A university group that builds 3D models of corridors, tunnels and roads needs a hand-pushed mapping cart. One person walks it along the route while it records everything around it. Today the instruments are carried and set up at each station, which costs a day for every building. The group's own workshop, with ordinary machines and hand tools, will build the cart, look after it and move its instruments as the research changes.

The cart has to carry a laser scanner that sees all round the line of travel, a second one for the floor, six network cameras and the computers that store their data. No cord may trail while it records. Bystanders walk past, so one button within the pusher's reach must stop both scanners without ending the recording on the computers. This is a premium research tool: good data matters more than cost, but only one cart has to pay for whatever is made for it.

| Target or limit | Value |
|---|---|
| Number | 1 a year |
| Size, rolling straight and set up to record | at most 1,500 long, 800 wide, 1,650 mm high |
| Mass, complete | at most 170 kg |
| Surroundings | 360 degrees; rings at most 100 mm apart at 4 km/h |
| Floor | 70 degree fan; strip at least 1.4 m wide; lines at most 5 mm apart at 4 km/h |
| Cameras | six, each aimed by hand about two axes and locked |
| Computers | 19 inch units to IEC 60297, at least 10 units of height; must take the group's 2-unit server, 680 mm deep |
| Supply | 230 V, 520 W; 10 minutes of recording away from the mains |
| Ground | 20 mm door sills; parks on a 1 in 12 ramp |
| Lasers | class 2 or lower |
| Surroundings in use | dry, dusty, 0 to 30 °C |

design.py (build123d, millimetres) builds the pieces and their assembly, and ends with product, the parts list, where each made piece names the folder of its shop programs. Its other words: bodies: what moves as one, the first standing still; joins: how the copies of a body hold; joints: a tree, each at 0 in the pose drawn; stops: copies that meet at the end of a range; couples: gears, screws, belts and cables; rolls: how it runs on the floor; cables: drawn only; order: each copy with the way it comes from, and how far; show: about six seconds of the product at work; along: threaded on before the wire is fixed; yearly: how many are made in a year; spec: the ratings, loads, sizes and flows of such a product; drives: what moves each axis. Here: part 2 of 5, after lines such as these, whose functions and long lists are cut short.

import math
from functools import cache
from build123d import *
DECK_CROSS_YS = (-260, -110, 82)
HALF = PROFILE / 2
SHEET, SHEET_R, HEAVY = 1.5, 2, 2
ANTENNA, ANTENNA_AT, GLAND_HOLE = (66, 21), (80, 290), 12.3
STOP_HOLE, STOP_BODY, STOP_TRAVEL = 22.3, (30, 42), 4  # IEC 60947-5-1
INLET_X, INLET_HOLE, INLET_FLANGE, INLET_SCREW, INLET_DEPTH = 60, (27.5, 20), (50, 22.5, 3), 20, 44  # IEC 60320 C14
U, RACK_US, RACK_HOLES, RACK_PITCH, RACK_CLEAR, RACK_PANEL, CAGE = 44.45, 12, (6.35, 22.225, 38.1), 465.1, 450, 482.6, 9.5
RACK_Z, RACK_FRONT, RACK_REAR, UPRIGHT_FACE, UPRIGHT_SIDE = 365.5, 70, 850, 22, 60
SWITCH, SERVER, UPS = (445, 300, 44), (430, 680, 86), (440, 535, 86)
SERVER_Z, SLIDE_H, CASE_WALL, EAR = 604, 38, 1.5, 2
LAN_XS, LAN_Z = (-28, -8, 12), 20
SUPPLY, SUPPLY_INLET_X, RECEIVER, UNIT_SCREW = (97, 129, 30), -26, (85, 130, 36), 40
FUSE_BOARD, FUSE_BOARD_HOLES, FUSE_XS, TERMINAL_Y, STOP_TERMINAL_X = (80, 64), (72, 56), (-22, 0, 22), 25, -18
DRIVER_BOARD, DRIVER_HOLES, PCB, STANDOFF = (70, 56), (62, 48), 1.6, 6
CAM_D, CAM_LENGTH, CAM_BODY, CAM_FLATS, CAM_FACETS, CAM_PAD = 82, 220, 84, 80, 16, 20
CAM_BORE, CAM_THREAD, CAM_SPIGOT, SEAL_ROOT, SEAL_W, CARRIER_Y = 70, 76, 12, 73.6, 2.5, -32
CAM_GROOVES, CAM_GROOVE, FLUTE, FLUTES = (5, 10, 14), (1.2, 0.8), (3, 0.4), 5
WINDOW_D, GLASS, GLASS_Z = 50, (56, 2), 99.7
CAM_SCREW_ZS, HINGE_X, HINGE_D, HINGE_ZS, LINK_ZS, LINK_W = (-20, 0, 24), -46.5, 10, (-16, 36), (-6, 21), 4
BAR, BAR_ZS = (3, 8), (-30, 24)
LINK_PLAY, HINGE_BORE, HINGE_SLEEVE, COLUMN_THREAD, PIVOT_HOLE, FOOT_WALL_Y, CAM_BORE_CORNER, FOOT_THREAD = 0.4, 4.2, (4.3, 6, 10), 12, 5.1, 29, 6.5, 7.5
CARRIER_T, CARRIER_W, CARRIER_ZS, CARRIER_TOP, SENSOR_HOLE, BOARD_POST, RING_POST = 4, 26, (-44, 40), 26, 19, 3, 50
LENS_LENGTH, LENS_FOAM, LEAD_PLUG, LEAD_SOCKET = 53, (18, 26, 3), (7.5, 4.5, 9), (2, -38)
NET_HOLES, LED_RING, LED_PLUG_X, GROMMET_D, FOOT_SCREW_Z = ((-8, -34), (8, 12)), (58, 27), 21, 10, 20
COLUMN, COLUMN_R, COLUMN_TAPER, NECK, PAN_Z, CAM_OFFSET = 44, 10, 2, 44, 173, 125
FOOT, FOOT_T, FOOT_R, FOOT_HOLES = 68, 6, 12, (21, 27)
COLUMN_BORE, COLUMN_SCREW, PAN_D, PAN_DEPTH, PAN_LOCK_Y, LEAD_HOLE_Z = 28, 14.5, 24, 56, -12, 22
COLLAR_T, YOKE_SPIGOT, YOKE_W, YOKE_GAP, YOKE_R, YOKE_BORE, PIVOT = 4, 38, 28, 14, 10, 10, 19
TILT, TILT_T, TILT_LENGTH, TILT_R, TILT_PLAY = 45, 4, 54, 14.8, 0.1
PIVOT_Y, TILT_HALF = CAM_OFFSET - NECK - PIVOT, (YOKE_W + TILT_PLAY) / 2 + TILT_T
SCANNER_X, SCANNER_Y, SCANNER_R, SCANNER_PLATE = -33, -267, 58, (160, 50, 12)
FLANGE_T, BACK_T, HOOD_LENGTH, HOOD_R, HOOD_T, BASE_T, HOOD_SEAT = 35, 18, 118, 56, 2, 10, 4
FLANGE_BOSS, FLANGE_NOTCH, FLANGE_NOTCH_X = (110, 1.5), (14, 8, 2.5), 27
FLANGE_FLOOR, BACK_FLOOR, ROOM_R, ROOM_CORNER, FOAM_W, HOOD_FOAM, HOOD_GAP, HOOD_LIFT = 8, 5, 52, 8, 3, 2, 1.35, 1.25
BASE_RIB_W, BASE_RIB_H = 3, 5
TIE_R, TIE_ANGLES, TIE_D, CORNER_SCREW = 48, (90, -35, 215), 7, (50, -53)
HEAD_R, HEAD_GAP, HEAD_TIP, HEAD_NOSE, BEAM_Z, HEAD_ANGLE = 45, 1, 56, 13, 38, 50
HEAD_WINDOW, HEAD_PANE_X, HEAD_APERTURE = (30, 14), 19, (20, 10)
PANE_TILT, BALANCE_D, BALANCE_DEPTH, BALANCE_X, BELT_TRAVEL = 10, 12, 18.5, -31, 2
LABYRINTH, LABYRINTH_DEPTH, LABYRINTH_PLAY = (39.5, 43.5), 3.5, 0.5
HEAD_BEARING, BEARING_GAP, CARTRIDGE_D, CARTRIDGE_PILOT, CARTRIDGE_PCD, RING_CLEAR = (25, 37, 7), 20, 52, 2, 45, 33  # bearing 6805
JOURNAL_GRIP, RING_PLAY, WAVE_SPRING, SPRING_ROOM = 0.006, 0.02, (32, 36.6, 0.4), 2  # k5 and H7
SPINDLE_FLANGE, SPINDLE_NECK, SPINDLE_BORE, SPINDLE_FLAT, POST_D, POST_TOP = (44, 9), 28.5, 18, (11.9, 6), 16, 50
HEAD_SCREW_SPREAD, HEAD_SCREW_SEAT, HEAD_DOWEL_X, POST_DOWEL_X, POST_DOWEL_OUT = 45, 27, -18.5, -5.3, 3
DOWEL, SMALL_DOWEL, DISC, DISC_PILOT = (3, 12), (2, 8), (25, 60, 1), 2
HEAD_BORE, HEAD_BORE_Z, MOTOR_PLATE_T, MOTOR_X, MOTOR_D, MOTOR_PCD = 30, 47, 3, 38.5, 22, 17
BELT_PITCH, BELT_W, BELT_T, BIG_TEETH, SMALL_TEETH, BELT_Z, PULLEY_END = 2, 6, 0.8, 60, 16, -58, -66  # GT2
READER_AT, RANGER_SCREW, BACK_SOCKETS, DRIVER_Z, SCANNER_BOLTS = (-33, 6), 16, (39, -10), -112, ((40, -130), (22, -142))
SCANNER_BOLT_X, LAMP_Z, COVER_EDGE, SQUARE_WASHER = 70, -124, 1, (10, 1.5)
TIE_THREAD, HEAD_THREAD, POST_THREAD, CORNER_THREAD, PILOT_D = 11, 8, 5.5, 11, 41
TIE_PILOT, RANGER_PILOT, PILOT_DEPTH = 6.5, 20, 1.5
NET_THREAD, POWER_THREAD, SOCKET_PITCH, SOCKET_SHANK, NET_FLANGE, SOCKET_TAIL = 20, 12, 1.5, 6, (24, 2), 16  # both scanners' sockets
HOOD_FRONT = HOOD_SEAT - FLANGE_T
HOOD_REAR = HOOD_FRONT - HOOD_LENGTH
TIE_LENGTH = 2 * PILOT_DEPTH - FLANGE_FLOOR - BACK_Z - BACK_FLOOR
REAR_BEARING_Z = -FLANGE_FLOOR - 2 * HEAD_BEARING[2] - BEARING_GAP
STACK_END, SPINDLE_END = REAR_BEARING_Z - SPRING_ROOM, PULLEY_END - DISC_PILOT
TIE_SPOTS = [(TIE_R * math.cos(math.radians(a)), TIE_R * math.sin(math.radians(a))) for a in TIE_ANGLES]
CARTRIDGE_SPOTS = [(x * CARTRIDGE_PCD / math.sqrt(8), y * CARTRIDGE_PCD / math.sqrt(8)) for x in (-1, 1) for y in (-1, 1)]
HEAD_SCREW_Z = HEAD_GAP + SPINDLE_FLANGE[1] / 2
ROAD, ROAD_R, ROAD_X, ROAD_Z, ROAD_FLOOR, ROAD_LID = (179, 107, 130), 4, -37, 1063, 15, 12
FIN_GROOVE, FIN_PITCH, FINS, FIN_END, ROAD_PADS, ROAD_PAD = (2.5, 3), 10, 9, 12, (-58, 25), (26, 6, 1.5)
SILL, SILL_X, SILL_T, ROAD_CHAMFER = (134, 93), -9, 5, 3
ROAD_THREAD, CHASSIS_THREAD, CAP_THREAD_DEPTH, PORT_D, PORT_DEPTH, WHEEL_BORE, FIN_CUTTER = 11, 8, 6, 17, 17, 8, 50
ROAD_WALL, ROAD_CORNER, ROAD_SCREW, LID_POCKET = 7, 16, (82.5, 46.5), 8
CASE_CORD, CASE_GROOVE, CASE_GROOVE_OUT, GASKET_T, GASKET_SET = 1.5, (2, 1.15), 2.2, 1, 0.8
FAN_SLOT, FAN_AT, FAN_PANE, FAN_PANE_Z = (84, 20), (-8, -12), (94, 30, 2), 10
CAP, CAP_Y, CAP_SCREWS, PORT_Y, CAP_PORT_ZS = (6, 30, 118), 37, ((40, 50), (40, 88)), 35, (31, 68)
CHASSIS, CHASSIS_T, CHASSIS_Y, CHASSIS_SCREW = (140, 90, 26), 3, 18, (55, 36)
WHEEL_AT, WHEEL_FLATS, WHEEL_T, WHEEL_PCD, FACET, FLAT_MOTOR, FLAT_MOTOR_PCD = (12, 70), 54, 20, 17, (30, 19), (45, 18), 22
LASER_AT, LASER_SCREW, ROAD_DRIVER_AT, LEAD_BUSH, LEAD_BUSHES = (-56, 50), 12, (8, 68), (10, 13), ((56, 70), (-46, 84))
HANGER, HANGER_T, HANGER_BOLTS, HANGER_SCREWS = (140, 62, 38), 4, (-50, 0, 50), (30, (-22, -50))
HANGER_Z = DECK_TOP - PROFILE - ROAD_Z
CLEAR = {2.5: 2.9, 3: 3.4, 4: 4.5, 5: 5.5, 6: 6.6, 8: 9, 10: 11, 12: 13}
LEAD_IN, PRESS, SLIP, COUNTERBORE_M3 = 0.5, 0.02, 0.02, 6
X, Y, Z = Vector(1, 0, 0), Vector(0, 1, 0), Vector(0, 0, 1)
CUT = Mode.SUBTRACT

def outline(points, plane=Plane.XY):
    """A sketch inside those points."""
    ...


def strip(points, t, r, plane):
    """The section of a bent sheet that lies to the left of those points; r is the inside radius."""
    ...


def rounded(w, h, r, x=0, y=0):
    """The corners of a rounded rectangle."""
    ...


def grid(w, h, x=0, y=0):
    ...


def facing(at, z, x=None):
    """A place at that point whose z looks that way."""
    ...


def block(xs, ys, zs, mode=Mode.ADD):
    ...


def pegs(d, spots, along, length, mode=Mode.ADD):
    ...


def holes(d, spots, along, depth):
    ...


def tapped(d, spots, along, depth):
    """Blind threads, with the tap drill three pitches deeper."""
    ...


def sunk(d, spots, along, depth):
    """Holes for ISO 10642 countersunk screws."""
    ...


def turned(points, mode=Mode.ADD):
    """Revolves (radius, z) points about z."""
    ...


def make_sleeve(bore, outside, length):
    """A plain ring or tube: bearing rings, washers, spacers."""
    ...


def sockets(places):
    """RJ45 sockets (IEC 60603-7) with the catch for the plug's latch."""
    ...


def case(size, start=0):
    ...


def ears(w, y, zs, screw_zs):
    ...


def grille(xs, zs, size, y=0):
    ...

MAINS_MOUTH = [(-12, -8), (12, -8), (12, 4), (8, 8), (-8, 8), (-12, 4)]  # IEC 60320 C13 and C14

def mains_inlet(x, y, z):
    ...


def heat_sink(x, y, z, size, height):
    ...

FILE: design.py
SLIDE_SCREW_Z, SERVER_SCREW_Z = RACK_Z + 5 * U + RACK_HOLES[2], RACK_Z + 6 * U + RACK_HOLES[2]
PSU_X, PSU_Z, IO_X, IO_Z, CARD_XS = (-182, -100), (36, 82), (-205, 24), (9, 31), range(53, 205, 25)
LANS = [facing((x, -1, LAN_Z - 1), -Y, X) for x in LAN_XS]


def make_server_case():
    w, depth, h = SERVER
    with BuildPart() as part:
        case(SERVER)
        ears(w, depth, (SLIDE_H + 2, h), (SERVER_SCREW_Z - SERVER_Z,))
        for s in (-1, 1):
            block((s * w / 2, s * (w / 2 + 7.3)), (0, depth), (3, SLIDE_H - 3.2))  # inner members of the slides
            block((s * (w / 2 - 2), s * w / 2), (depth, depth + EAR), (SLIDE_H + 2, h))
        block(PSU_X, (0, CASE_WALL), PSU_Z, CUT)
        block(IO_X, (0, CASE_WALL), IO_Z, CUT)
        block((-76, 10), (-1, 0), PSU_Z)  # blank over the second supply's bay
        block((-66, 0), (-2, -1), (52, 66))
        grille([*CARD_XS], [20 + 7.2 * k for k in range(9)], (5, 5))
        grille((-204, -194, -93, -85, 20, 30), [38 + 7.2 * k for k in range(6)], (5, 5))
        for x in CARD_XS[:-1]:
            block((x + 5, x + 20), (-0.8, 0), (10, h - 5))  # slot covers
            block((x + 8, x + 17), (-2, 0), (6, 13))  # and the loops that take their tongues
        pegs(5, [(-61, -1, 75), (-5, -1, 75), (180, 0, 3), (-180, 0, 3)], -Y, 1.5)  # screw heads
        grille(range(-195, 196, 10), (43,), (6, 66), depth)
    return part.part


def make_server_supply():
    with BuildPart() as part:
        block(PSU_X, (-2, 220), PSU_Z)
        mains_inlet(-124, -2, 69)
        grille(range(-160, -104, 6), (42, 48, 54), (4, 4), -2)
    return part.part


def make_server_handle():
    with BuildPart() as part:
        extrude(strip([(-2, 80), (-22, 80), (-22, 38), (-2, 38)], 5, 6, Plane.YZ.offset(-172)), amount=8)
        block((-166, -112), (-5, -2), (77.5, 80))  # release lever
        block((-138, -112), (-14, -2), (77.5, 81))
    return part.part


def make_server_ports():
    with BuildPart() as part:
        block(IO_X, (-1, 20), IO_Z)
        for x in (-186, -114):  # serial and video sockets
            extrude(outline([(x - 7, 15, 2), (x + 7, 15, 2), (x + 9, 24, 2), (x - 9, 24, 2)], Plane.XZ.offset(1)), amount=6)
            pegs(5, [(x - 12.5, -1, 19.5), (x + 12.5, -1, 19.5)], -Y, 5)
        grille((-80, -62), (15, 24), (13, 6), 2)
        sockets(LANS)
    return part.part


def make_server_board():
    with BuildPart() as part:
        block((-205, 208), (20, 440), (7, 9.4))
        pegs(7, [(x, y, CASE_WALL) for x, y in grid(390, 390, 0, 230)], Z, 5.5)
        for x in (-90, 90):
            heat_sink(x, 360, 9.4, 80, 62)
            with Locations(*[(x + s * k, 360, 24) for s in (-1, 1) for k in (50, 60, 70)]):
                Box(4, 133, 30)  # memory
        heat_sink(20, 200, 9.4, 40, 16)
        with Locations(*[(x + 12, 110, 15) for x in CARD_XS[:-1]]):
            Box(8, 90, 11.2)  # card sockets
        block((89, 90.6), (22, 190), (20, 76))  # disk controller
    return part.part


def make_server_fans():
    spots = [(x, 455, 42) for x in range(-164, 165, 82)]
    with BuildPart() as part:
        block((-206, 206), (455, 493), (CASE_WALL, 82))
        holes(74, spots, Y, 38)
        pegs(32, spots, Y, 38)
        with Locations(*[facing(Vector(s) + Y * 19, Y, X) * Rot(Z=a) * Rot(X=35) for s in spots for a in (0, 60, 120)]):
            Box(76, 20, 1.5)
    return part.part


def make_server_disks():
    with BuildPart() as part:
        block((-208, 208), (515, 520), (CASE_WALL, 80))
        with Locations(*[(x, 598, z) for x in (-138, 0, 138) for z in (20, 56)]):
            Box(104, 156, 28)
    return part.part


FAN_XS, FAN_D, OUTLET_XS, OUTLET_ZS = (-132, -48), 76, (32, 180), (19, 43, 67)
UPS_SCREW_ZS, UPS_EARTH = (RACK_HOLES[0], U + RACK_HOLES[1]), (-184, 0, 10)


def make_ups_case():
    w, depth, h = UPS
    with BuildPart() as part:
        case(UPS)
        ears(w, depth, (0, h), UPS_SCREW_ZS)
        block((-w / 2, w / 2), (depth, depth + 16), (0, h))
        holes(FAN_D, [(x, 0, h / 2) for x in FAN_XS], Y, CASE_WALL)
        block((-214, -192), (-2, 0), (12, 72))  # interface slot cover
        pegs(7, [UPS_EARTH], -Y, 3)  # earth screw
        block((64, 146), (-2, 0), (8, 78))  # battery socket cover
        pegs(5.5, [(x, -2, z) for x, z in grid(74, 62, 105, 43)], -Y, 2)  # its screws
        pegs(10, [(-184, 0, 57)], -Y, 6)  # serial socket
        for x in OUTLET_XS:
            block((x - 18, x + 18), (-3, 20), (6, 80))
            for z in OUTLET_ZS:
                mains_inlet(x, -3, z)
        grille(range(-190, 100, 10), (h / 2,), (4, 60), depth)
        with Locations(*[(x, depth + 9, h / 2) for x in range(-190, 100, 10)]):
            Box(4, 16, 60, mode=CUT)
    return part.part


def make_ups_fan():
    with BuildPart() as part:
        block((-40, 40), (-40, 40), (-25, 0))
        holes(FAN_D, [(0, 0, 0)], -Z, 25)
        pegs(34, [(0, 0, -2)], -Z, 23)
        with Locations(*[Pos(0, 0, -13) * Rot(Z=a) * Rot(X=35) for a in (0, 60, 120)]):
            Box(FAN_D + 2, 22, 1.5)
    return part.part


def make_fan_guard():
    with BuildPart() as part:
        with BuildSketch(Plane.XY.offset(1.6)):
            for r in (38, 31, 24):
                Circle(r + 0.8)
                Circle(r - 0.8, mode=CUT)
            Circle(15)
        extrude(amount=1.6)
        with BuildSketch():
            for a in (45, 135):
                SlotCenterToCenter(101, 2.4, rotation=a)
            with GridLocations(71.5, 71.5, 2, 2):
                Circle(3.5)
        extrude(amount=1.6)
    return part.part


def make_ups_terminal():
    with BuildPart() as part:
        block((-189, -179), (-12, 0), (24, 42))
        holes(3, [(-184, -12, z) for z in (29, 37)], Y, 6)
    return part.part


def make_ups_battery():
    with BuildPart() as part:
        block((-75.5, 75.5), (-47, 47), (0, 65))
        with Locations((-60, 50, 15), (-60, 50, 50)):
            Box(12, 6, 1)
    return part.part


def make_ups_board():
    with BuildPart() as part:
        block((-210, 20), (40, 500), (7, 8.6))
        pegs(7, [(x, y, CASE_WALL) for x, y in grid(210, 440, -95, 270)], Z, 5.5)
        for x in FAN_XS:
            heat_sink(x, 110, 8.6, 72, 55)
        pegs(35, [(x, 220, 8.6) for x in (-170, -130, -90)], Z, 50)  # link capacitors
        block((-170, -90), (300, 390), (8.6, 72))  # transformer
        pegs(55, [(-30, y, 8.6) for y in (290, 360)], Z, 35)  # chokes
    return part.part


def make_socket_strip():
    """y = 0 is the face of the rear uprights; the sockets look into the cabinet."""
    with BuildPart() as part:
        block((-220, 220), (-44, EAR), (0, 44))
        ears(440, 0, (0, 44), RACK_HOLES[1:2])
        for x in range(-170, 171, 68):
            mains_inlet(x, -44, 22)
    return part.part


def shelf_unit(size):
    block((-size[0] / 2, size[0] / 2), (-size[1] / 2, size[1] / 2), (0, size[2]))
    holes(3, [(0, y, 0) for y in (-UNIT_SCREW, UNIT_SCREW)], Z, 6)


def make_dc_supply():
    with BuildPart() as part:
        shelf_unit(SUPPLY)
        mains_inlet(SUPPLY_INLET_X, -SUPPLY[1] / 2, SUPPLY[2] / 2)
        block((14, 36), (-SUPPLY[1] / 2, 14 - SUPPLY[1] / 2), (14, SUPPLY[2]), CUT)
        pegs(6, [(x, 7 - SUPPLY[1] / 2, 14) for x in (20, 30)], Z, 3)  # 24 V terminals
        with Locations((0, 8, SUPPLY[2])):
            with GridLocations(10, 34, 8, 3):
                Box(4, 26, 4, mode=CUT)
    return part.part


def make_receiver():
    with BuildPart() as part:
        shelf_unit(RECEIVER)
        fillet(part.edges().filter_by(Axis.Y).group_by(Axis.Z)[-1], 5)
        pegs(11, [(x, -RECEIVER[1] / 2, 18) for x in (-26, 0, 26)], -Y, 12)
        pegs(10, [(0, RECEIVER[1] / 2, 18)], Y, 14)  # antenna socket
    return part.part


def make_antenna():
    """z = 0 lies on the roof, which is its ground plane; the lead leaves through the stud."""
    r, h = ANTENNA[0] / 2, ANTENNA[1]
    with BuildPart() as part:
        turned([(0, -4), (1.6, -4), (1.6, -12), (6, -12), (6, 0), (r, 0), (r - 2, h, 12), (0, h)])
    return part.part


def make_mains_inlet():
    """z = 0 lies on the sheet; a boot covers its terminals."""
    front = INLET_FLANGE[2]
    with BuildPart() as part:
        extrude(outline(rounded(*INLET_FLANGE[:2], 5)), amount=front)
        extrude(outline(rounded(INLET_HOLE[0] - 0.5, INLET_HOLE[1] - 0.5, 2)), amount=12 - INLET_DEPTH)
        turned([(3.4, 12 - INLET_DEPTH), (6, 12 - INLET_DEPTH), (4.6, -INLET_DEPTH), (3.4, -INLET_DEPTH)])
        extrude(outline(MAINS_MOUTH, Plane.XY.offset(front)), amount=-17, mode=CUT)
        for x, y in ((-7, -2), (0, 2), (7, -2)):
            block((x - 1, x + 1), (y - 2, y + 2), (front - 17, front - 4 + y / 2))
        sunk(3, [(s * INLET_SCREW, 0, front) for s in (-1, 1)], -Z, front)
    return part.part


def make_stop_bezel():
    """z = 0 lies on the sheet."""
    with BuildPart() as part:
        turned([(0, -14), (11, -14), (11, 0), (15, 0), (15, 6, 1), (5.1, 6), (5.1, 0), (8.1, 0), (8.1, -3 - STOP_TRAVEL), (0, -3 - STOP_TRAVEL)])
    return part.part


def make_stop_button():
    under = 7 + STOP_TRAVEL
    with BuildPart() as part:
        turned([(0, -3), (8, -3), (8, 0), (5, 0), (5, under), (11, under), (11, under + 7), (16, under + 7), (16, under + 16, 5), (0, under + 18)])
    return part.part


def make_stop_contacts():
    """Screws onto the bezel from behind the sheet."""
    with BuildPart() as part:
        pegs(STOP_BODY[0], [(0, 0, -SHEET)], -Z, STOP_BODY[1] - SHEET)
        holes(22, [(0, 0, -SHEET)], -Z, 15)
    return part.part


def board(size, spots):
    with BuildPart() as part:
        extrude(outline(rounded(*size, 3)), amount=PCB)
        holes(3.2, [(x, y, 0) for x, y in grid(*spots)], Z, PCB)
    return part.part


def make_fuse_board():
    return board(FUSE_BOARD, FUSE_BOARD_HOLES)


def make_driver_board():
    return board(DRIVER_BOARD, DRIVER_HOLES)


# ======================================================================== Camera

CAM_R, BODY_END, CAM_END = CAM_D / 2, CAM_BODY / 2, CAM_LENGTH / 2
SPIGOT_END = BODY_END + CAM_SPIGOT
SPIGOT_LEAD = [(CAM_THREAD / 2 - 0.8, SPIGOT_END), (CAM_THREAD / 2, SPIGOT_END - 0.8)]
CAP_LEAD = [(CAM_R - 0.8, BODY_END), (CAM_R, BODY_END + 0.8)]
CAP_MOUTH = [(CAM_THREAD / 2 + 0.6, BODY_END), (CAM_THREAD / 2 + 0.05, BODY_END + 0.8), (CAM_THREAD / 2 + 0.05, BODY_END + 4)]
CAP_THREAD = [(CAM_THREAD / 2, BODY_END + 4), (CAM_THREAD / 2, SPIGOT_END + 1), (CAM_THREAD / 2 + 0.2, SPIGOT_END + 1), (CAM_THREAD / 2 + 0.2, SPIGOT_END + 4)]
CAP_ROOM, CAP_GRIP = CAM_THREAD / 2 - 0.5, BODY_END + 20
HOOD_SKIN = [(CAM_R, CAP_GRIP), (CAM_R - 1.5, CAM_END, 4), (34, CAM_END)]
HOOD_BEZEL = [(34, CAM_END), (32, CAM_END - 5), (WINDOW_D / 2, CAM_END - 6), (WINDOW_D / 2, GLASS_Z + GLASS[1])]
HOOD_ROOM = [(CAP_ROOM, SPIGOT_END + 4), (CAP_ROOM - 1.5, GLASS_Z, 2), (GLASS[0] / 2 + 0.05, GLASS_Z), (GLASS[0] / 2 + 0.05, GLASS_Z + GLASS[1]), (WINDOW_D / 2, GLASS_Z + GLASS[1])]
DOME_SKIN = [(CAM_R, CAP_GRIP), (CAM_R, CAM_END - 17, 4), (35, CAM_END - 10), (18.5, CAM_END, 64), (0, CAM_END)]
DOME_ROOM = [(CAP_ROOM, SPIGOT_END + 4), (CAP_ROOM, CAM_END - 19), (32, CAM_END - 12.5), (16, CAM_END - 6), (0, CAM_END - 6)]


FACET_CORNERS = [(CAM_FLATS / 2 / math.cos(math.pi / CAM_FACETS) * X).rotate(Axis.Z, (k + 0.5) * 360 / CAM_FACETS) for k in range(CAM_FACETS // 4 - 1)]
CAM_QUARTER = [(v.X, v.Y) for v in FACET_CORNERS] + [(CAM_PAD / 2, CAM_R)]
HINGE_RIB = [(HINGE_X - HINGE_D / 2, s * HINGE_D / 2, HINGE_D / 2) for s in (1, -1)]


def flute_centres():
    """In one quarter: three to a facet, beginning one plain facet away from the pad."""
    spots = []
    for a, b in zip(FACET_CORNERS[::-1], FACET_CORNERS[-2::-1]):
        spots += [a + (b - a) * k / 3 + (a + b if k else a).normalized() * (FLUTE[0] / 2 - FLUTE[1]) for k in range(3)]
    return spots[:FLUTES]


def camera_room():
    """The bore, with a flat for the carrier and one that leaves wall for the foot's blind threads."""
    with BuildSketch(mode=Mode.PRIVATE) as sketch:
        Circle(CAM_BORE / 2)
        with Locations((0, CARRIER_Y)):
            Rectangle(CAM_D, FOOT_WALL_Y - CARRIER_Y, align=(Align.CENTER, Align.MIN), mode=Mode.INTERSECT)
        fillet([v for v in sketch.vertices() if abs(v.Y) > 1], CAM_BORE_CORNER)
    return sketch.sketch


def camera_section():
    """Faceted and fluted, with pads above and below, a hinge barrel on one side and a bar on the other."""
    half = CAM_QUARTER + [(-x, y) for x, y in CAM_QUARTER[::-1]]
    with BuildSketch() as sketch:
        Polygon(*half, *[(-x, -y) for x, y in half], align=None)
        with Locations(*[(a * v.X, b * v.Y) for v in flute_centres() for a in (-1, 1) for b in (-1, 1)]):
            Circle(FLUTE[0] / 2, mode=CUT)
        with Locations((CAM_FLATS / 2, 0)):
            Rectangle(2 * BAR[0], BAR[1])
        with Locations((HINGE_X, 0)):
            Circle(HINGE_D / 2)
            Rectangle(HINGE_D, HINGE_D, align=(Align.MIN, Align.CENTER))
    return sketch.sketch


def make_camera_body():
    with BuildPart() as part:
        extrude(camera_section(), amount=SPIGOT_END, both=True)
        extrude(camera_room(), amount=SPIGOT_END, both=True, mode=CUT)
        for s in (-1, 1):
            spigot = [(SEAL_ROOT / 2, BODY_END), (SEAL_ROOT / 2, BODY_END + SEAL_W), (CAM_THREAD / 2, BODY_END + SEAL_W), *SPIGOT_LEAD[::-1], (CAM_D, SPIGOT_END), (CAM_D, BODY_END)]
            turned([(r, s * z) for r, z in spigot], CUT)
        for zs in ((-BODY_END, HINGE_ZS[0]), (HINGE_ZS[1], BODY_END)):
            block((-CAM_D, -CAM_FLATS / 2), (-HINGE_D, HINGE_D), zs, CUT)
        for z in LINK_ZS:
            block((-CAM_D, HINGE_X + HINGE_D / 2 + 0.5), (-HINGE_D, HINGE_D), (z - LINK_PLAY, z + LINK_W + LINK_PLAY), CUT)
        for zs in ((-BODY_END, BAR_ZS[0]), (BAR_ZS[1], BODY_END)):
            block((CAM_FLATS / 2, CAM_D), (-HINGE_D, HINGE_D), zs, CUT)
        holes(HINGE_BORE, [(HINGE_X, 0, HINGE_ZS[1])], -Z, HINGE_ZS[1] - LINK_ZS[0])
        holes(4, [(HINGE_X, 0, HINGE_ZS[0])], Z, LINK_ZS[0] - HINGE_ZS[0])
        holes(CLEAR[3], [(0, -CAM_R, z) for z in CAM_SCREW_ZS], Y, CAM_R + CARRIER_Y)
        tapped(4, [(0, CAM_R, z) for z in (-FOOT_SCREW_Z, FOOT_SCREW_Z)], -Y, FOOT_THREAD)
        holes(GROMMET_D, [(0, CAM_R, 0)], -Y, CAM_R - FOOT_WALL_Y)
    return part.part


def cap(skin, room):
    turned(CAP_LEAD + skin + room[::-1] + CAP_THREAD[::-1] + CAP_MOUTH[::-1])
    for z in CAM_GROOVES:
        turned(rounded(2 * CAM_GROOVE[1], CAM_GROOVE[0], 0, CAM_R, BODY_END + z), CUT)


def make_camera_hood():
    with BuildPart() as part:
        cap(HOOD_SKIN + HOOD_BEZEL[1:-1], HOOD_ROOM)
    return part.part


def make_camera_dome():
    with BuildPart() as part:
        cap(DOME_SKIN, DOME_ROOM)
    return part.part


def make_camera_glass():
    with BuildPart() as part:
        pegs(GLASS[0], [(0, 0, 0)], Z, GLASS[1])
    return part.part


def make_o_ring():
    with BuildPart() as part:
        Torus(73 / 2 + 0.75, 0.75)
    return part.part


def make_shade_link():
    """Swings on the hinge screw and takes a sunshade, which is left off; z = 0 is the face of its first eye."""
    length = LINK_ZS[1] - LINK_ZS[0] + LINK_W
    with BuildPart() as part:
        extrude(outline([(5, -5, 5), (5, 5, 5), (-9.5, 5, 1.5), (-9.5, -5, 1.5)]), amount=length)
        block((-5.6, 6), (-6, 6), (LINK_W, length - LINK_W), CUT)
        holes(4.6, [(0, 0, 0)], Z, length)
        holes(2.5, [(-9.5, 0, z) for z in (9, length - 9)], X, 4)
    return part.part


SENSOR_SPOTS = [(0, s * SENSOR_HOLE) for s in (-1, 1)]


def make_carrier():
    with BuildPart() as part:
        extrude(strip([(CARRIER_TOP, CARRIER_ZS[1]), (CARRIER_Y, CARRIER_ZS[1]), (CARRIER_Y, CARRIER_ZS[0])], CARRIER_T, CARRIER_T, Plane.YZ), amount=CARRIER_W / 2, both=True)
        holes(3, [(0, CARRIER_Y, z) for z in CAM_SCREW_ZS] + [(x, CARRIER_Y, z) for x, z in NET_HOLES], Y, CARRIER_T)
        holes(3, [(x, y, CARRIER_ZS[1]) for x, y in SENSOR_SPOTS], -Z, CARRIER_T)
    return part.part


def make_sensor_board():
    """z = 0 is the carrier's face."""
    with BuildPart() as part:
        extrude(outline(rounded(38, 46, 5), Plane.XY.offset(BOARD_POST)), amount=PCB)
        pegs(6, [(x, y, 0) for x, y in SENSOR_SPOTS], Z, BOARD_POST)
        holes(3.2, [(x, y, 0) for x, y in SENSOR_SPOTS], Z, BOARD_POST + PCB)
        block((13.5, 18), (-7, 7), (BOARD_POST + PCB, BOARD_POST + PCB + 5))
    return part.part


def make_lens():
    with BuildPart() as part:
        block((-12, 12), (-12, 12), (0, 10))
        turned([(0, 10), (8, 10), (8, 16), (12, 16), (12, 26), (11, 26), (11, 30), (12, 30), (12, LENS_LENGTH), (9.5, LENS_LENGTH), (8, 50), (0, 52)])
    return part.part


def make_network_board():
    """y = 0 is the carrier's face."""
    top = BOARD_POST + PCB
    with BuildPart() as part:
        block((-19, 19), (BOARD_POST, top), (-42, 30))
        pegs(6, [(x, 0, z) for x, z in NET_HOLES], Y, BOARD_POST)
        block((-15, 1), (top, 17), (6, 24))  # power transformer
        block((3, 17), (top, 6), (-26, -12))  # processor
        for wall, start, mode in ((1, top, Mode.ADD), (0.1, top + 1, CUT)):  # lead socket
            extrude(outline(rounded(LEAD_PLUG[0] + 2 * wall, LEAD_PLUG[1] + 2 * wall, 0, *LEAD_SOCKET), Plane.XZ.offset(-start)), amount=6, dir=Y, mode=mode)
        block((LEAD_SOCKET[0] - 1.7, LEAD_SOCKET[0] + 1.7), (top + 1.5, top + 4.1), (LEAD_SOCKET[1] - LEAD_PLUG[1], LEAD_SOCKET[1]), CUT)  # window for the plug's latch
        holes(3.2, [(x, 0, z) for x, z in NET_HOLES], Y, top)
    return part.part


def make_lead_plug():
    """On the inner end of a camera's lead, and slim enough for the bores of yoke and foot; z = 0 is its tip."""
    side = LEAD_PLUG[1] / 2
    with BuildPart() as part:
        extrude(outline(rounded(*LEAD_PLUG[:2], 0.5)), amount=LEAD_PLUG[2])
        extrude(outline([(side, 1), (side + 0.5, 3), (side, 3)], Plane.YZ), amount=1.5, both=True)
    return part.part


def make_led_ring():
    with BuildPart() as part:
        turned([(LED_RING[1] / 2, 0), (LED_RING[0] / 2, 0), (LED_RING[0] / 2, PCB), (LED_RING[1] / 2, PCB)])
        holes(3.2, [(x, y, 0) for x, y in SENSOR_SPOTS], Z, PCB)
    return part.part


TILT_LEAN, TILT_END = math.radians(TILT - 0.7), TILT_LENGTH / 2
TILT_TIP = PIVOT_Y + TILT_R / math.cos(TILT_LEAN)
TILT_FLANK = TILT_TIP - TILT_END * math.tan(TILT_LEAN)
TILT_SIDE = [(CAM_R, -TILT_END), (TILT_FLANK, -TILT_END), (TILT_TIP, 0, TILT_R), (TILT_FLANK, TILT_END), (CAM_R, TILT_END)]


def make_tilt_foot():
    """A channel whose sloping flanks meet the yoke's collar at the ends of the tilt."""
    with BuildPart() as part:
        extrude(outline(TILT_SIDE, Plane.YZ), amount=TILT_HALF, both=True)
        block((TILT_T - TILT_HALF, TILT_HALF - TILT_T), (CAM_R + TILT_T, TILT_TIP), (-TILT_END, TILT_END), CUT)
        holes(PIVOT_HOLE, [(-TILT_HALF, PIVOT_Y, 0)], X, 2 * TILT_HALF)
        holes(CLEAR[4], [(0, CAM_R, z) for z in (-FOOT_SCREW_Z, FOOT_SCREW_Z)], Y, TILT_T)
        holes(GROMMET_D, [(0, CAM_R, 0)], Y, TILT_T)
    return part.part


LOCK_Z, LOCK_GROOVE, YOKE_SEAT = -NECK - PAN_LOCK_Y, (4.4, 1.5), PAN_D / 2 - 0.04
YOKE_SKIN = [(YOKE_SEAT - 0.8, -YOKE_SPIGOT), (YOKE_SEAT, 0.8 - YOKE_SPIGOT), (YOKE_SEAT, 0), (COLUMN / 2, 0), (COLUMN / 2, COLLAR_T)]


def make_pan_yoke():
    """z = 0 is the back of its collar."""
    top = PIVOT + YOKE_R
    with BuildPart() as part:
        turned([(0, -YOKE_SPIGOT), *YOKE_SKIN, (0, COLLAR_T)])
        turned(rounded(2 * LOCK_GROOVE[1], LOCK_GROOVE[0], 0, PAN_D / 2, LOCK_Z), CUT)
        extrude(outline([(-YOKE_R, COLLAR_T), (YOKE_R, COLLAR_T), (YOKE_R, top, YOKE_R), (-YOKE_R, top, YOKE_R)], Plane.YZ), amount=YOKE_W / 2, both=True)
        block((-YOKE_GAP / 2, YOKE_GAP / 2), (-COLUMN, COLUMN), (COLLAR_T, top), CUT)
        holes(YOKE_BORE, [(0, 0, -YOKE_SPIGOT)], Z, YOKE_SPIGOT + COLLAR_T)
        holes(5, [(-YOKE_W / 2, 0, PIVOT)], X, YOKE_W)
    return part.part


HEAD_TOP, COLUMN_BORE_TOP = PAN_Z + COLUMN / 2, PAN_Z - 4
COLUMN_SIDE = [(COLUMN / 2 + COLUMN_TAPER, FOOT_T), (COLUMN / 2, HEAD_TOP, COLUMN / 2), (-NECK, HEAD_TOP), (-NECK, HEAD_TOP - COLUMN),
      (-COLUMN / 2, HEAD_TOP - COLUMN, 7), (-COLUMN / 2, FOOT_T)]
COLUMN_SPOTS = [(s * COLUMN_SCREW, s * COLUMN_SCREW) for s in (-1, 1)]


def make_camera_bracket():
    """z = 0 is the rail's face; the neck looks toward -y."""
    with BuildPart() as part:
        extrude(outline(COLUMN_SIDE, Plane.YZ), amount=COLUMN / 2, both=True)
        rims = [e for e in part.edges() if abs(e.center().X) > COLUMN / 2 - 1 and e.center().Z > FOOT_T + 1 and e.center().Y > 0.5 - NECK]
        fillet(rims, COLUMN_R)
        holes(COLUMN_BORE, [(0, 0, FOOT_T)], Z, COLUMN_BORE_TOP - FOOT_T)
        holes(PAN_D, [(0, -NECK, PAN_Z)], Y, PAN_DEPTH)
        chamfer(part.faces().sort_by(Axis.Y)[0].inner_wires()[0].edges(), LEAD_IN)
        holes(GROMMET_D, [(0, 0, LEAD_HOLE_Z)], Y, COLUMN)
        holes(4, [(0, PAN_LOCK_Y, PAN_Z)], Z, COLUMN / 2)
        holes(4, [(-COLUMN / 2, PAN_LOCK_Y, PAN_Z)], X, COLUMN)
        tapped(4, [(x, y, FOOT_T) for x, y in COLUMN_SPOTS], Z, COLUMN_THREAD)
    return part.part


def make_foot_plate():
    with BuildPart() as part:
        extrude(outline(rounded(FOOT, FOOT, FOOT_R)), amount=FOOT_T)
        holes(CLEAR[5], [(x, y, 0) for x, y in grid(*[2 * v for v in FOOT_HOLES])], Z, FOOT_T)
        holes(COLUMN_BORE - 4, [(0, 0, 0)], Z, FOOT_T)
        sunk(4, [(x, y, 0) for x, y in COLUMN_SPOTS], Z, FOOT_T)
    return part.part


# ======================================================================== Main scanner

def arch(r, bottom, corner):
    """Round above the axis, square below it."""
    return [(-r, bottom, corner), (r, bottom, corner), (r, r, r), (-r, r, r)]


SCANNER_OUTLINE, SCANNER_ROOM = arch(SCANNER_R, -SCANNER_R, 3), arch(ROOM_R, BASE_T - SCANNER_R + 1, ROOM_CORNER)
HOOD_RECESS = arch(HOOD_R + 0.4, -SCANNER_R - 12, 10)
CORNER_SPOTS = [(s * CORNER_SCREW[0], CORNER_SCREW[1]) for s in (-1, 1)]


def end_cover(thickness, floor):
    """A tub from z = 0 down, with a recess for the hood and the base, and seats that centre the tie rods."""
    extrude(outline(SCANNER_OUTLINE), amount=-thickness)
    extrude(outline(SCANNER_ROOM, Plane.XY.offset(-floor)), amount=-thickness, mode=CUT)
    extrude(outline(HOOD_RECESS, Plane.XY.offset(HOOD_SEAT - thickness)), amount=-HOOD_SEAT, mode=CUT)
    sunk(3, [(x, y, 0) for x, y in TIE_SPOTS], -Z, floor)
    holes(TIE_PILOT, [(x, y, -floor) for x, y in TIE_SPOTS], Z, PILOT_DEPTH)


NOTCH_Y = FLANGE_NOTCH[2] - FLANGE_NOTCH[1] / 2 - SCANNER_R


def make_scanner_flange():
    """The head's rib runs in the groove of its round boss."""
    with BuildPart() as part:
        end_cover(FLANGE_T, FLANGE_FLOOR)
        turned([(FLANGE_BOSS[0] / 2, -FLANGE_BOSS[1]), (2 * SCANNER_R, -FLANGE_BOSS[1]), (2 * SCANNER_R, 0), (FLANGE_BOSS[0] / 2, 0)], CUT)
        chamfer(part.faces().filter_by(Plane.XY).sort_by(Axis.Z)[-2].outer_wire().edges(), COVER_EDGE)
        turned([(LABYRINTH[0], -LABYRINTH_DEPTH), (LABYRINTH[1], -LABYRINTH_DEPTH), (LABYRINTH[1], 0), (LABYRINTH[0], 0)], CUT)
        for s in (-1, 1):
            extrude(outline(rounded(*FLANGE_NOTCH[:2], FLANGE_NOTCH[1] / 2, s * FLANGE_NOTCH_X, NOTCH_Y)), amount=-FLANGE_T, mode=CUT)
        holes(RING_CLEAR, [(0, 0, 0)], -Z, FLANGE_FLOOR)
        holes(PILOT_D, [(0, 0, -FLANGE_FLOOR)], Z, CARTRIDGE_PILOT)
        holes(3, [(x, y, 0) for x, y in CARTRIDGE_SPOTS], -Z, FLANGE_FLOOR)
        holes(CLEAR[4], [(x, y, 0) for x, y in CORNER_SPOTS], -Z, FLANGE_T)
    return part.part


NET_SPOT, POWER_SPOT = [(s * BACK_SOCKETS[0], BACK_SOCKETS[1]) for s in (-1, 1)]
RANGER_SPOTS = [(s * RANGER_SCREW, 0) for s in (-1, 1)]


def make_scanner_back():
    """It stands on the tie rods alone, square to the spindle, and slides on the base's dowels; a seat centres the ranging module."""
    with BuildPart() as part:
        end_cover(BACK_T, BACK_FLOOR)
        chamfer(part.faces().sort_by(Axis.Z)[-1].outer_wire().edges(), COVER_EDGE)
        holes(NET_THREAD, [(*NET_SPOT, 0)], -Z, BACK_FLOOR)
        holes(POWER_THREAD, [(*POWER_SPOT, 0)], -Z, BACK_FLOOR)
        holes(CLEAR[4], [(x, y, 0) for x, y in RANGER_SPOTS], -Z, BACK_FLOOR)
        holes(RANGER_PILOT, [(0, 0, -BACK_FLOOR)], Z, PILOT_DEPTH)
        holes(DOWEL[0] + SLIP, [(x, y, HOOD_SEAT - BACK_T) for x, y in CORNER_SPOTS], Z, DOWEL[1] / 2)
    return part.part


def hood_section(wall, lift=0):
    foot = BASE_T - SCANNER_R + lift
    with BuildSketch() as sketch:
        for radius, mode in ((HOOD_R, Mode.ADD), (HOOD_R - wall, CUT)):
            with BuildLine():
                Polyline((-radius, 0), (-radius, foot), (radius, foot), (radius, 0))
                ThreePointArc((radius, 0), (0, radius), (-radius, 0))
            make_face(mode=mode)
    return sketch.sketch


def make_scanner_hood():
    """All four edges press on foam strips."""
    with BuildPart() as part:
        extrude(Pos(0, 0, HOOD_REAR + HOOD_GAP) * hood_section(HOOD_T, HOOD_LIFT), amount=HOOD_LENGTH - 2 * HOOD_GAP, dir=Z)
    return part.part


def make_hood_foam():
    with BuildPart() as part:
        extrude(hood_section(FOAM_W), amount=HOOD_FOAM, dir=Z)
    return part.part


def make_foam_strip(length):
    with BuildPart() as part:
        block((-length / 2, length / 2), (-FOAM_W / 2, FOAM_W / 2), (0, HOOD_FOAM))
    return part.part


def make_lamp_cover():
    """The raised field on top of the hood. Its four status lamps are blind holes"""
    with BuildPart() as part:
        extrude(outline(rounded(48, 42, 5), Plane.XZ.offset(8 - HOOD_R)), amount=-11, taper=20)
        holes(2 * HOOD_R, [(0, 0, -30)], Z, 60)
        holes(3, [(x, HOOD_R + 3, 0) for x in (-9, -3, 3, 9)], -Y, 1.5)
    return part.part

BASE_TAPS = [(s * x, z) for s in (-1, 1) for x, z in SCANNER_BOLTS]
BASE_POSTS, BASE_REAR = grid(*DRIVER_HOLES, 0, DRIVER_Z), HOOD_REAR + HOOD_GAP
BASE_RIB_OUT, BASE_RIB_TOP = HOOD_R - FOAM_W, BASE_T + BASE_RIB_H - SCANNER_R
BASE_RIB_IN = BASE_RIB_OUT - BASE_RIB_W


def make_scanner_base():
    """A rib inside each foam strip keeps the hood's leg on its seal."""
    with BuildPart() as part:
        block((-HOOD_R, HOOD_R), (-SCANNER_R, BASE_T - SCANNER_R), (BASE_REAR, HOOD_FRONT))
        for s in (-1, 1):
            block((s * BASE_RIB_IN, s * BASE_RIB_OUT), (BASE_T - SCANNER_R, BASE_RIB_TOP), (BASE_REAR, HOOD_FRONT))
        tapped(4, [(x, y, HOOD_FRONT) for x, y in CORNER_SPOTS], -Z, CORNER_THREAD)
        holes(DOWEL[0], [(x, y, BASE_REAR) for x, y in CORNER_SPOTS], Z, DOWEL[1] / 2 + 1)
        holes(5, [(x, -SCANNER_R, z) for x, z in BASE_TAPS], Y, BASE_T)
        holes(3, [(x, -SCANNER_R, z) for x, z in BASE_POSTS], Y, BASE_T)
    return part.part


PLATE_SHIFT = SCANNER_PLATE[1] / 2 - HALF - 15  # it reaches 15 mm past the rail, over the road scanner's lid
PLATE_SCREWS = [(x, SCANNER_Y - z - DECK_CROSS_YS[1]) for x, z in BASE_TAPS]


def make_scanner_plate():
    """The origin lies on the rail's slot."""
    with BuildPart() as part:
        extrude(outline(rounded(*SCANNER_PLATE[:2], 5, 0, PLATE_SHIFT)), amount=SCANNER_PLATE[2])
        holes(CLEAR[8], [(s * SCANNER_BOLT_X, 0, 0) for s in (-1, 1)], Z, SCANNER_PLATE[2])
        sunk(5, [(x, y, 0) for x, y in PLATE_SCREWS], Z, SCANNER_PLATE[2])
    return part.part


def make_square_washer():
    with BuildPart() as part:
        extrude(outline(rounded(SQUARE_WASHER[0], SQUARE_WASHER[0], 1)), amount=SQUARE_WASHER[1])
        holes(CLEAR[4], [(0, 0, 0)], Z, SQUARE_WASHER[1])
    return part.part


TIE_END = [(TIE_PILOT / 2 - 0.3, 0), (TIE_PILOT / 2 - SLIP, 0.3), (TIE_PILOT / 2 - SLIP, 2 * PILOT_DEPTH), (TIE_D / 2, 2 * PILOT_DEPTH + 0.3)]


def make_tie_rod():
    with BuildPart() as part:
        turned([(0, 0), *TIE_END, *[(r, TIE_LENGTH - z) for r, z in TIE_END[::-1]], (0, TIE_LENGTH)])
        tapped(3, [(0, 0, 0)], Z, TIE_THREAD)
        tapped(3, [(0, 0, TIE_LENGTH)], -Z, TIE_THREAD)
    return part.part


HEAD_RIB, RIB_END = (LABYRINTH[0] + LABYRINTH_PLAY, LABYRINTH[1] - LABYRINTH_PLAY), HEAD_GAP - LABYRINTH_DEPTH
HEAD_SKIN = [(HEAD_RIB[1], RIB_END), (HEAD_RIB[1], HEAD_GAP), (HEAD_R - 0.5, HEAD_GAP), (HEAD_R, HEAD_GAP + 0.5)]
HEAD_CONE = [(HEAD_R, 22, 5), (HEAD_NOSE, HEAD_TIP, 15), (CLEAR[4] / 2, HEAD_TIP)]
HEAD_SEAT, HEAD_HUB = HEAD_GAP + SPINDLE_FLANGE[1], SPINDLE_FLANGE[0] / 2
HEAD_ROOM = [(HEAD_RIB[0], RIB_END), (HEAD_RIB[0], HEAD_GAP), (HEAD_HUB + LEAD_IN, HEAD_GAP), (HEAD_HUB, HEAD_GAP + LEAD_IN), (HEAD_HUB, HEAD_SEAT), (HEAD_BORE / 2, HEAD_SEAT),
             (HEAD_BORE / 2, HEAD_BORE_Z), (POST_D / 2 + 0.05, HEAD_BORE_Z), (POST_D / 2 + 0.05, POST_TOP), (CLEAR[4] / 2, POST_TOP)]
PANE_FACE = Plane((HEAD_PANE_X, 0, BEAM_Z), x_dir=Y, z_dir=X.rotate(Axis.Y, -PANE_TILT))  # it leans, so that its reflection misses the receiver
BALANCE_SPOT = Vector(BALANCE_X, 0, HEAD_GAP)


def head_screw_spots(radius):
    return [(way * radius + Z * HEAD_SCREW_Z, way) for way in (-X.rotate(Axis.Z, s * HEAD_SCREW_SPREAD) for s in (-1, 1))]


def make_scanner_head():
    """The beam leaves toward +x; a hole in its back balances the window. With two screws out of its rim it comes off the spindle toward the front."""
    with BuildPart() as part:
        turned(HEAD_SKIN + HEAD_CONE + HEAD_ROOM[::-1])
        for size, depth in ((HEAD_WINDOW, 0), (HEAD_APERTURE, HEAD_BORE / 2)):
            extrude(outline(rounded(*size, size[1] / 2), PANE_FACE.offset(-depth)), amount=HEAD_R, dir=PANE_FACE.z_dir, mode=CUT)
        holes(BALANCE_D, [BALANCE_SPOT], Z, BALANCE_DEPTH)
        with Locations(BALANCE_SPOT + Z * BALANCE_DEPTH):
            Cone(BALANCE_D / 2, 0, 0.3 * BALANCE_D, align=(Align.CENTER, Align.CENTER, Align.MIN), mode=CUT)
        for spot, way in head_screw_spots(HEAD_SCREW_SEAT):
            holes(COUNTERBORE_M3, [spot], way, HEAD_R)
            holes(CLEAR[3], [spot], -way, HEAD_SCREW_SEAT)
        holes(DOWEL[0] + SLIP, [(HEAD_DOWEL_X, 0, HEAD_SEAT)], Z, DOWEL[1] / 2 + 1)
        holes(SMALL_DOWEL[0] + SLIP, [(POST_DOWEL_X, 0, POST_TOP)], Z, POST_DOWEL_OUT + 1)
    return part.part


def make_head_pane():
    with BuildPart() as part:
        extrude(outline(rounded(HEAD_WINDOW[0] - 0.3, HEAD_WINDOW[1] - 0.3, HEAD_WINDOW[1] / 2 - 0.15)), amount=1.5)
    return part.part


MIRROR_T, POST_DOWEL_IN = 1, SMALL_DOWEL[1] - POST_DOWEL_OUT
MIRROR_FACE = Plane((0, 0, BEAM_Z), x_dir=(1, 0, 1), z_dir=(-1, 0, 1))


def make_mirror_post():
    """A dowel turns its mirror to the window."""
    with BuildPart() as part:
        pegs(POST_D, [(0, 0, POST_TOP)], -Z, 25)
        chamfer(part.edges().group_by(Axis.Z)[-1], LEAD_IN)
        split(bisect_by=MIRROR_FACE.offset(MIRROR_T))
        tapped(4, [(0, 0, POST_TOP)], -Z, POST_THREAD)
        holes(SMALL_DOWEL[0], [(POST_DOWEL_X, 0, POST_TOP)], -Z, POST_DOWEL_IN + 1)
    return part.part


def make_head_mirror():
    with BuildPart() as part:
        with BuildSketch():
            Ellipse(9.5, 7)
        extrude(amount=MIRROR_T)
    return part.part


JOURNAL, PULLEY_SEAT, SET_SCREW_Z = (HEAD_BEARING[0] + JOURNAL_GRIP) / 2, (HEAD_BEARING[0] - SLIP) / 2, PULLEY_END + 3.2
SPINDLE_SKIN = [(PULLEY_SEAT - LEAD_IN, SPINDLE_END), (PULLEY_SEAT, SPINDLE_END + LEAD_IN), (PULLEY_SEAT, REAR_BEARING_Z), (JOURNAL, REAR_BEARING_Z + LEAD_IN), (JOURNAL, -FLANGE_FLOOR),
                (SPINDLE_NECK / 2, -FLANGE_FLOOR), (SPINDLE_NECK / 2, HEAD_GAP), (HEAD_HUB - SLIP, HEAD_GAP)]
SPINDLE_NOSE = [(HEAD_HUB - SLIP, HEAD_SEAT - LEAD_IN), (HEAD_HUB - LEAD_IN, HEAD_SEAT)]


def make_spindle():
    """Its end centres the code disc; the dowel and the flat tie the disc's index to the beam."""
    with BuildPart() as part:
        turned([(SPINDLE_BORE / 2, SPINDLE_END)] + SPINDLE_SKIN + SPINDLE_NOSE + [(SPINDLE_BORE / 2, HEAD_SEAT)])
        block((-JOURNAL, JOURNAL), (SPINDLE_FLAT[0], JOURNAL), (SET_SCREW_Z - SPINDLE_FLAT[1] / 2, SET_SCREW_Z + SPINDLE_FLAT[1] / 2), CUT)
        for spot, way in head_screw_spots(HEAD_HUB):
            tapped(3, [spot], -way, HEAD_THREAD)
        holes(DOWEL[0], [(HEAD_DOWEL_X, 0, HEAD_SEAT)], -Z, DOWEL[1] / 2 + 1)
    return part.part


def make_wave_spring():
    """Three waves; it presses the rear bearing's outer ring forward."""
    rise = SPRING_ROOM + 0.2 - WAVE_SPRING[2]
    rims = [Edge.make_spline([(X * d / 2).rotate(Axis.Z, a) + Z * rise * math.sin(math.radians(1.5 * a)) ** 2 for a in range(0, 360, 15)], periodic=True) for d in WAVE_SPRING[:2]]
    with BuildPart() as part:
        add(Solid.extrude(Face.make_surface_from_curves(*rims), Z * WAVE_SPRING[2]))
    return part.part


PILOT_END, RING_SEAT = CARTRIDGE_PILOT - FLANGE_FLOOR - 0.2, (HEAD_BEARING[1] + RING_PLAY) / 2
CARTRIDGE_SKIN = [(PILOT_D / 2 - LEAD_IN, PILOT_END), (PILOT_D / 2 - 0.02, PILOT_END - LEAD_IN), (PILOT_D / 2 - 0.02, -FLANGE_FLOOR), (CARTRIDGE_D / 2, -FLANGE_FLOOR),
      (CARTRIDGE_D / 2, STACK_END)]
CARTRIDGE_BORE = [(RING_SEAT + LEAD_IN, STACK_END), (RING_SEAT, STACK_END + LEAD_IN), (RING_SEAT, -FLANGE_FLOOR), (RING_CLEAR / 2, -FLANGE_FLOOR), (RING_CLEAR / 2, PILOT_END)]


def make_cartridge():
    with BuildPart() as part:
        turned(CARTRIDGE_SKIN + CARTRIDGE_BORE)
        holes(CLEAR[3], [(x, y, STACK_END) for x, y in CARTRIDGE_SPOTS], Z, -STACK_END)
    return part.part


INNER_SPACER = (HEAD_BEARING[0] + 0.1, SPINDLE_NECK, BEARING_GAP)


def make_inner_spacer():
    return make_sleeve(*INNER_SPACER)


MOTOR_SPOTS = [(MOTOR_X, s * MOTOR_PCD / 2) for s in (-1, 1)]
READER_SPOTS = [(READER_AT[0], s * READER_AT[1]) for s in (-1, 1)]


def make_motor_plate():
    with BuildPart() as part:
        extrude(outline([(-40, -12, 4), (-16, -27, 10), (16, -27, 10), (51, -12, 6), (51, 12, 6), (16, 27, 10), (-16, 27, 10), (-40, 12, 4)]), amount=MOTOR_PLATE_T)
        holes(RING_CLEAR, [(0, 0, 0)], Z, MOTOR_PLATE_T)
        holes(CLEAR[3], [(x, y, 0) for x, y in CARTRIDGE_SPOTS + READER_SPOTS], Z, MOTOR_PLATE_T)
        with BuildSketch():  # the motor slides in these to tension the belt
            with Locations((MOTOR_X, 0)):
                SlotCenterToCenter(BELT_TRAVEL, 8.4)
            with Locations(*MOTOR_SPOTS):
                SlotCenterToCenter(BELT_TRAVEL, CLEAR[2.5])
        extrude(amount=MOTOR_PLATE_T, mode=CUT)
    return part.part


def make_head_motor():
    """z = 0 is its mounting face; the shaft points to -z."""
    with BuildPart() as part:
        turned([(2.05, -2), (4, -2), (4, 0), (MOTOR_D / 2, 0), (MOTOR_D / 2, 32, 1), (0, 32), (0, 30), (2.05, 30)])
        holes(2.5, [(0, y, 0) for _, y in MOTOR_SPOTS], Z, 5)
    return part.part


def make_head_motor_shaft():
    with BuildPart() as part:
        pegs(4, [(0, 0, 29.9)], -Z, 29.9 + STACK_END - PULLEY_END)
    return part.part


def tip_radius(teeth):
    return teeth * BELT_PITCH / math.tau - 0.25


def pulley(teeth, bore, hub, start):
    r, a, b = tip_radius(teeth), BELT_Z - 0.5, BELT_Z + BELT_W + 0.5
    turned([(bore / 2, PULLEY_END), (hub / 2, PULLEY_END), (hub / 2, a - 1), (r + 1.6, a - 1), (r + 1.6, a), (r, a), (r, b), (r + 1.6, b), (r + 1.6, b + 1), (bore / 2, b + 1)])
    if start > b + 1:
        turned([(bore / 2, b + 1), (SPINDLE_NECK / 2, b + 1), (SPINDLE_NECK / 2, start), (bore / 2, start)])
    with PolarLocations(r - 0.2, teeth):
        holes(1.1, [(0, 0, a)], Z, b - a)
    holes(3, [(0, 0, SET_SCREW_Z)], Y, hub)


def make_head_pulley():
    with BuildPart() as part:
        pulley(BIG_TEETH, HEAD_BEARING[0], 36, REAR_BEARING_Z)
    return part.part


def make_motor_pulley():
    with BuildPart() as part:
        pulley(SMALL_TEETH, 4, 13, BELT_Z)
    return part.part


def make_belt():
    big, small = tip_radius(BIG_TEETH), tip_radius(SMALL_TEETH)
    c = (big - small) / MOTOR_X
    s = math.sqrt(1 - c * c)
    with BuildPart() as part:
        with BuildSketch(Plane.XY.offset(BELT_Z)):
            for t, mode in ((BELT_T, Mode.ADD), (0, CUT)):
                a, b = big + t, small + t
                with BuildLine():
                    ThreePointArc((a * c, a * s), (-a, 0), (a * c, -a * s))
                    Line((a * c, -a * s), (MOTOR_X + b * c, -b * s))
                    ThreePointArc((MOTOR_X + b * c, -b * s), (MOTOR_X + b, 0), (MOTOR_X + b * c, b * s))
                    Line((MOTOR_X + b * c, b * s), (a * c, a * s))
                make_face(mode=mode)
        extrude(amount=BELT_W)
    return part.part


def make_encoder_reader():
    top = STACK_END - MOTOR_PLATE_T
    with BuildPart() as part:
        block((-38, -24), (-10, 10), (PULLEY_END + 1, top))
        holes(3, [(x, y, top) for x, y in READER_SPOTS], -Z, 7)
    return part.part


def make_ranger():
    """Laser, receiver and processor behind a common lens; z = 0 is its mounting face."""
    with BuildPart() as part:
        block((-26, 26), (-20, 26), (0, 48))
        turned([(0, 48), (14, 48), (14, 86), (10, 86), (9, 83), (0, 84.5)])
        pegs(RANGER_PILOT - SLIP, [(0, 0, 0)], -Z, PILOT_DEPTH - 0.2)
        holes(4, [(x, y, 0) for x, y in RANGER_SPOTS], Z, 8)
    return part.part


# ======================================================================== Road scanner

ROAD_OUTLINE = rounded(*ROAD[:2], ROAD_R)
ROAD_ROOM = rounded(ROAD[0] - 2 * ROAD_WALL, ROAD[1] - 2 * ROAD_WALL, ROAD_CORNER)
CASE_SEAL = rounded(*[v - 2 * (ROAD_WALL - CASE_GROOVE_OUT) for v in ROAD[:2]], ROAD_CORNER + CASE_GROOVE_OUT)
ROAD_SPOTS, CASE_TOP = grid(*[2 * v for v in ROAD_SCREW]), ROAD[2] - ROAD_LID
GROOVE_ZS = [ROAD_FLOOR + (k + 1) * FIN_PITCH for k in range(FINS)]
HANGER_SPOTS = [(s * HANGER_SCREWS[0], HANGER_Z + z) for s in (-1, 1) for z in HANGER_SCREWS[1]]
ROAD_PAD_Z = GROOVE_ZS[0] + (FIN_PITCH + FIN_GROOVE[0]) / 2


def along_the_seal(section, z, mode):
    path = Pos(0, 0, z) * outline(CASE_SEAL).face().outer_wire()
    sweep(Plane(path @ 0, x_dir=Z, z_dir=path % 0) * section, path, mode=mode)


def make_case_seal():
    with BuildSketch() as cord:
        Circle(CASE_CORD / 2)
    with BuildPart() as part:
        along_the_seal(cord.sketch, 0, Mode.ADD)
    return part.part


SEAL_ZS = (ROAD_FLOOR + CASE_GROOVE[1] / 2, CASE_TOP - CASE_GROOVE[1] / 2)


def make_road_case():
    with BuildSketch() as groove:
        Rectangle(*CASE_GROOVE[::-1])
    w, d = ROAD[0] / 2, ROAD[1] / 2
    with BuildPart() as part:
        extrude(outline(ROAD_OUTLINE, Plane.XY.offset(ROAD_FLOOR)), amount=CASE_TOP - ROAD_FLOOR)
        extrude(outline(ROAD_ROOM), amount=CASE_TOP, mode=CUT)
        for z in SEAL_ZS:
            along_the_seal(groove.sketch, z, CUT)
        run = FIN_CUTTER / 2  # the grooves run out on the slitting saw's radius
        root, end = w - FIN_GROOVE[1], FIN_END
        right = [(root, FIN_GROOVE[1] - d, 1), (root, end + run, run), (root + 2 * run, end + run), (root + 2 * run, -d - 5)]
        for z in GROOVE_ZS:
            extrude(outline(right + [(-p[0], *p[1:]) for p in right[::-1]], Plane.XY.offset(z)), amount=FIN_GROOVE[0], mode=CUT)
        for x in ROAD_PADS:
            extrude(outline(rounded(*ROAD_PAD[:2], 2, x, ROAD_PAD_Z), Plane.XZ.offset(d)), amount=-ROAD_PAD[2], mode=CUT)
        tapped(4, [(x, y, ROAD_FLOOR) for x, y in ROAD_SPOTS], Z, ROAD_THREAD)
        tapped(4, [(x, y, CASE_TOP) for x, y in ROAD_SPOTS], -Z, ROAD_THREAD)
        holes(5, [(x, d, z) for x, z in HANGER_SPOTS], -Y, ROAD_WALL)
        holes(PORT_D, [(w, PORT_Y, z) for z in CAP_PORT_ZS], -X, PORT_DEPTH)
        tapped(3, [(w, y, z) for y, z in CAP_SCREWS], -X, CAP_THREAD_DEPTH)
    return part.part


CHASSIS_SPOTS = [(s * CHASSIS_SCREW[0], CHASSIS_SCREW[1]) for s in (-1, 1)]
PANE_SEAT = (FAN_PANE[0] + 0.4, FAN_PANE[1] + 0.4, 6.2)
FAN_FACE = Plane((*FAN_AT, FAN_PANE_Z), x_dir=X, z_dir=Z.rotate(Axis.X, PANE_TILT))  # it leans out of the fan, so that its reflection misses the receiver


def make_road_floor():
    with BuildPart() as part:
        extrude(outline(ROAD_OUTLINE, Plane.XY.offset(SILL_T)), amount=ROAD_FLOOR - SILL_T)
        chamfer(part.edges().group_by(Axis.Z)[0], ROAD_CHAMFER)
        extrude(outline(rounded(*SILL, 4, SILL_X, 0)), amount=SILL_T)
        extrude(outline(rounded(*FAN_SLOT, 6, *FAN_AT)), amount=ROAD_FLOOR, mode=CUT)
        extrude(outline(rounded(*PANE_SEAT), FAN_FACE), amount=ROAD_FLOOR, dir=FAN_FACE.z_dir, mode=CUT)
        holes(CLEAR[4], [(x, y, SILL_T) for x, y in ROAD_SPOTS], Z, ROAD_FLOOR)
        tapped(4, [(x, y, ROAD_FLOOR) for x, y in CHASSIS_SPOTS], -Z, CHASSIS_THREAD)
    return part.part


def make_road_lid():
    with BuildPart() as part:
        extrude(outline(ROAD_OUTLINE), amount=ROAD_LID)
        chamfer(part.edges().group_by(Axis.Z)[-1], COVER_EDGE)
        extrude(outline(ROAD_ROOM), amount=LID_POCKET, mode=CUT)
        sunk(4, [(x, y, ROAD_LID) for x, y in ROAD_SPOTS], -Z, ROAD_LID)
    return part.part


def make_road_pane():
    with BuildPart() as part:
        extrude(outline(rounded(*FAN_PANE[:2], 6)), amount=FAN_PANE[2])
    return part.part


CAP_OUTLINE = rounded(*CAP[1:], 3, CAP_Y, ROAD[2] - CAP[2] / 2)


def make_connector_cap():
    """x runs along the case's y, y along its z."""
    with BuildPart() as part:
        extrude(outline(CAP_OUTLINE), amount=CAP[0])
        for d, z in zip((NET_THREAD, POWER_THREAD), CAP_PORT_ZS):
            holes(d, [(PORT_Y, z, 0)], Z, CAP[0])
        sunk(3, [(y, z, CAP[0]) for y, z in CAP_SCREWS], -Z, CAP[0])
    return part.part


def make_cap_gasket():
    with BuildPart() as part:
        extrude(outline(CAP_OUTLINE), amount=GASKET_T)
        holes(PORT_D, [(PORT_Y, z, 0) for z in CAP_PORT_ZS], Z, GASKET_T)
        holes(CLEAR[3], [(y, z, 0) for y, z in CAP_SCREWS], Z, GASKET_T)
    return part.part


FLAT_MOTOR_SPOTS = [(FLAT_MOTOR_PCD / 2 * math.cos(math.radians(a)), FLAT_MOTOR_PCD / 2 * math.sin(math.radians(a))) for a in (90, 210, 330)]
LASER_SPOTS = [(LASER_AT[0], LASER_AT[1] + s * LASER_SCREW) for s in (-1, 1)]
CHASSIS_TAPS = grid(*DRIVER_HOLES, *ROAD_DRIVER_AT)
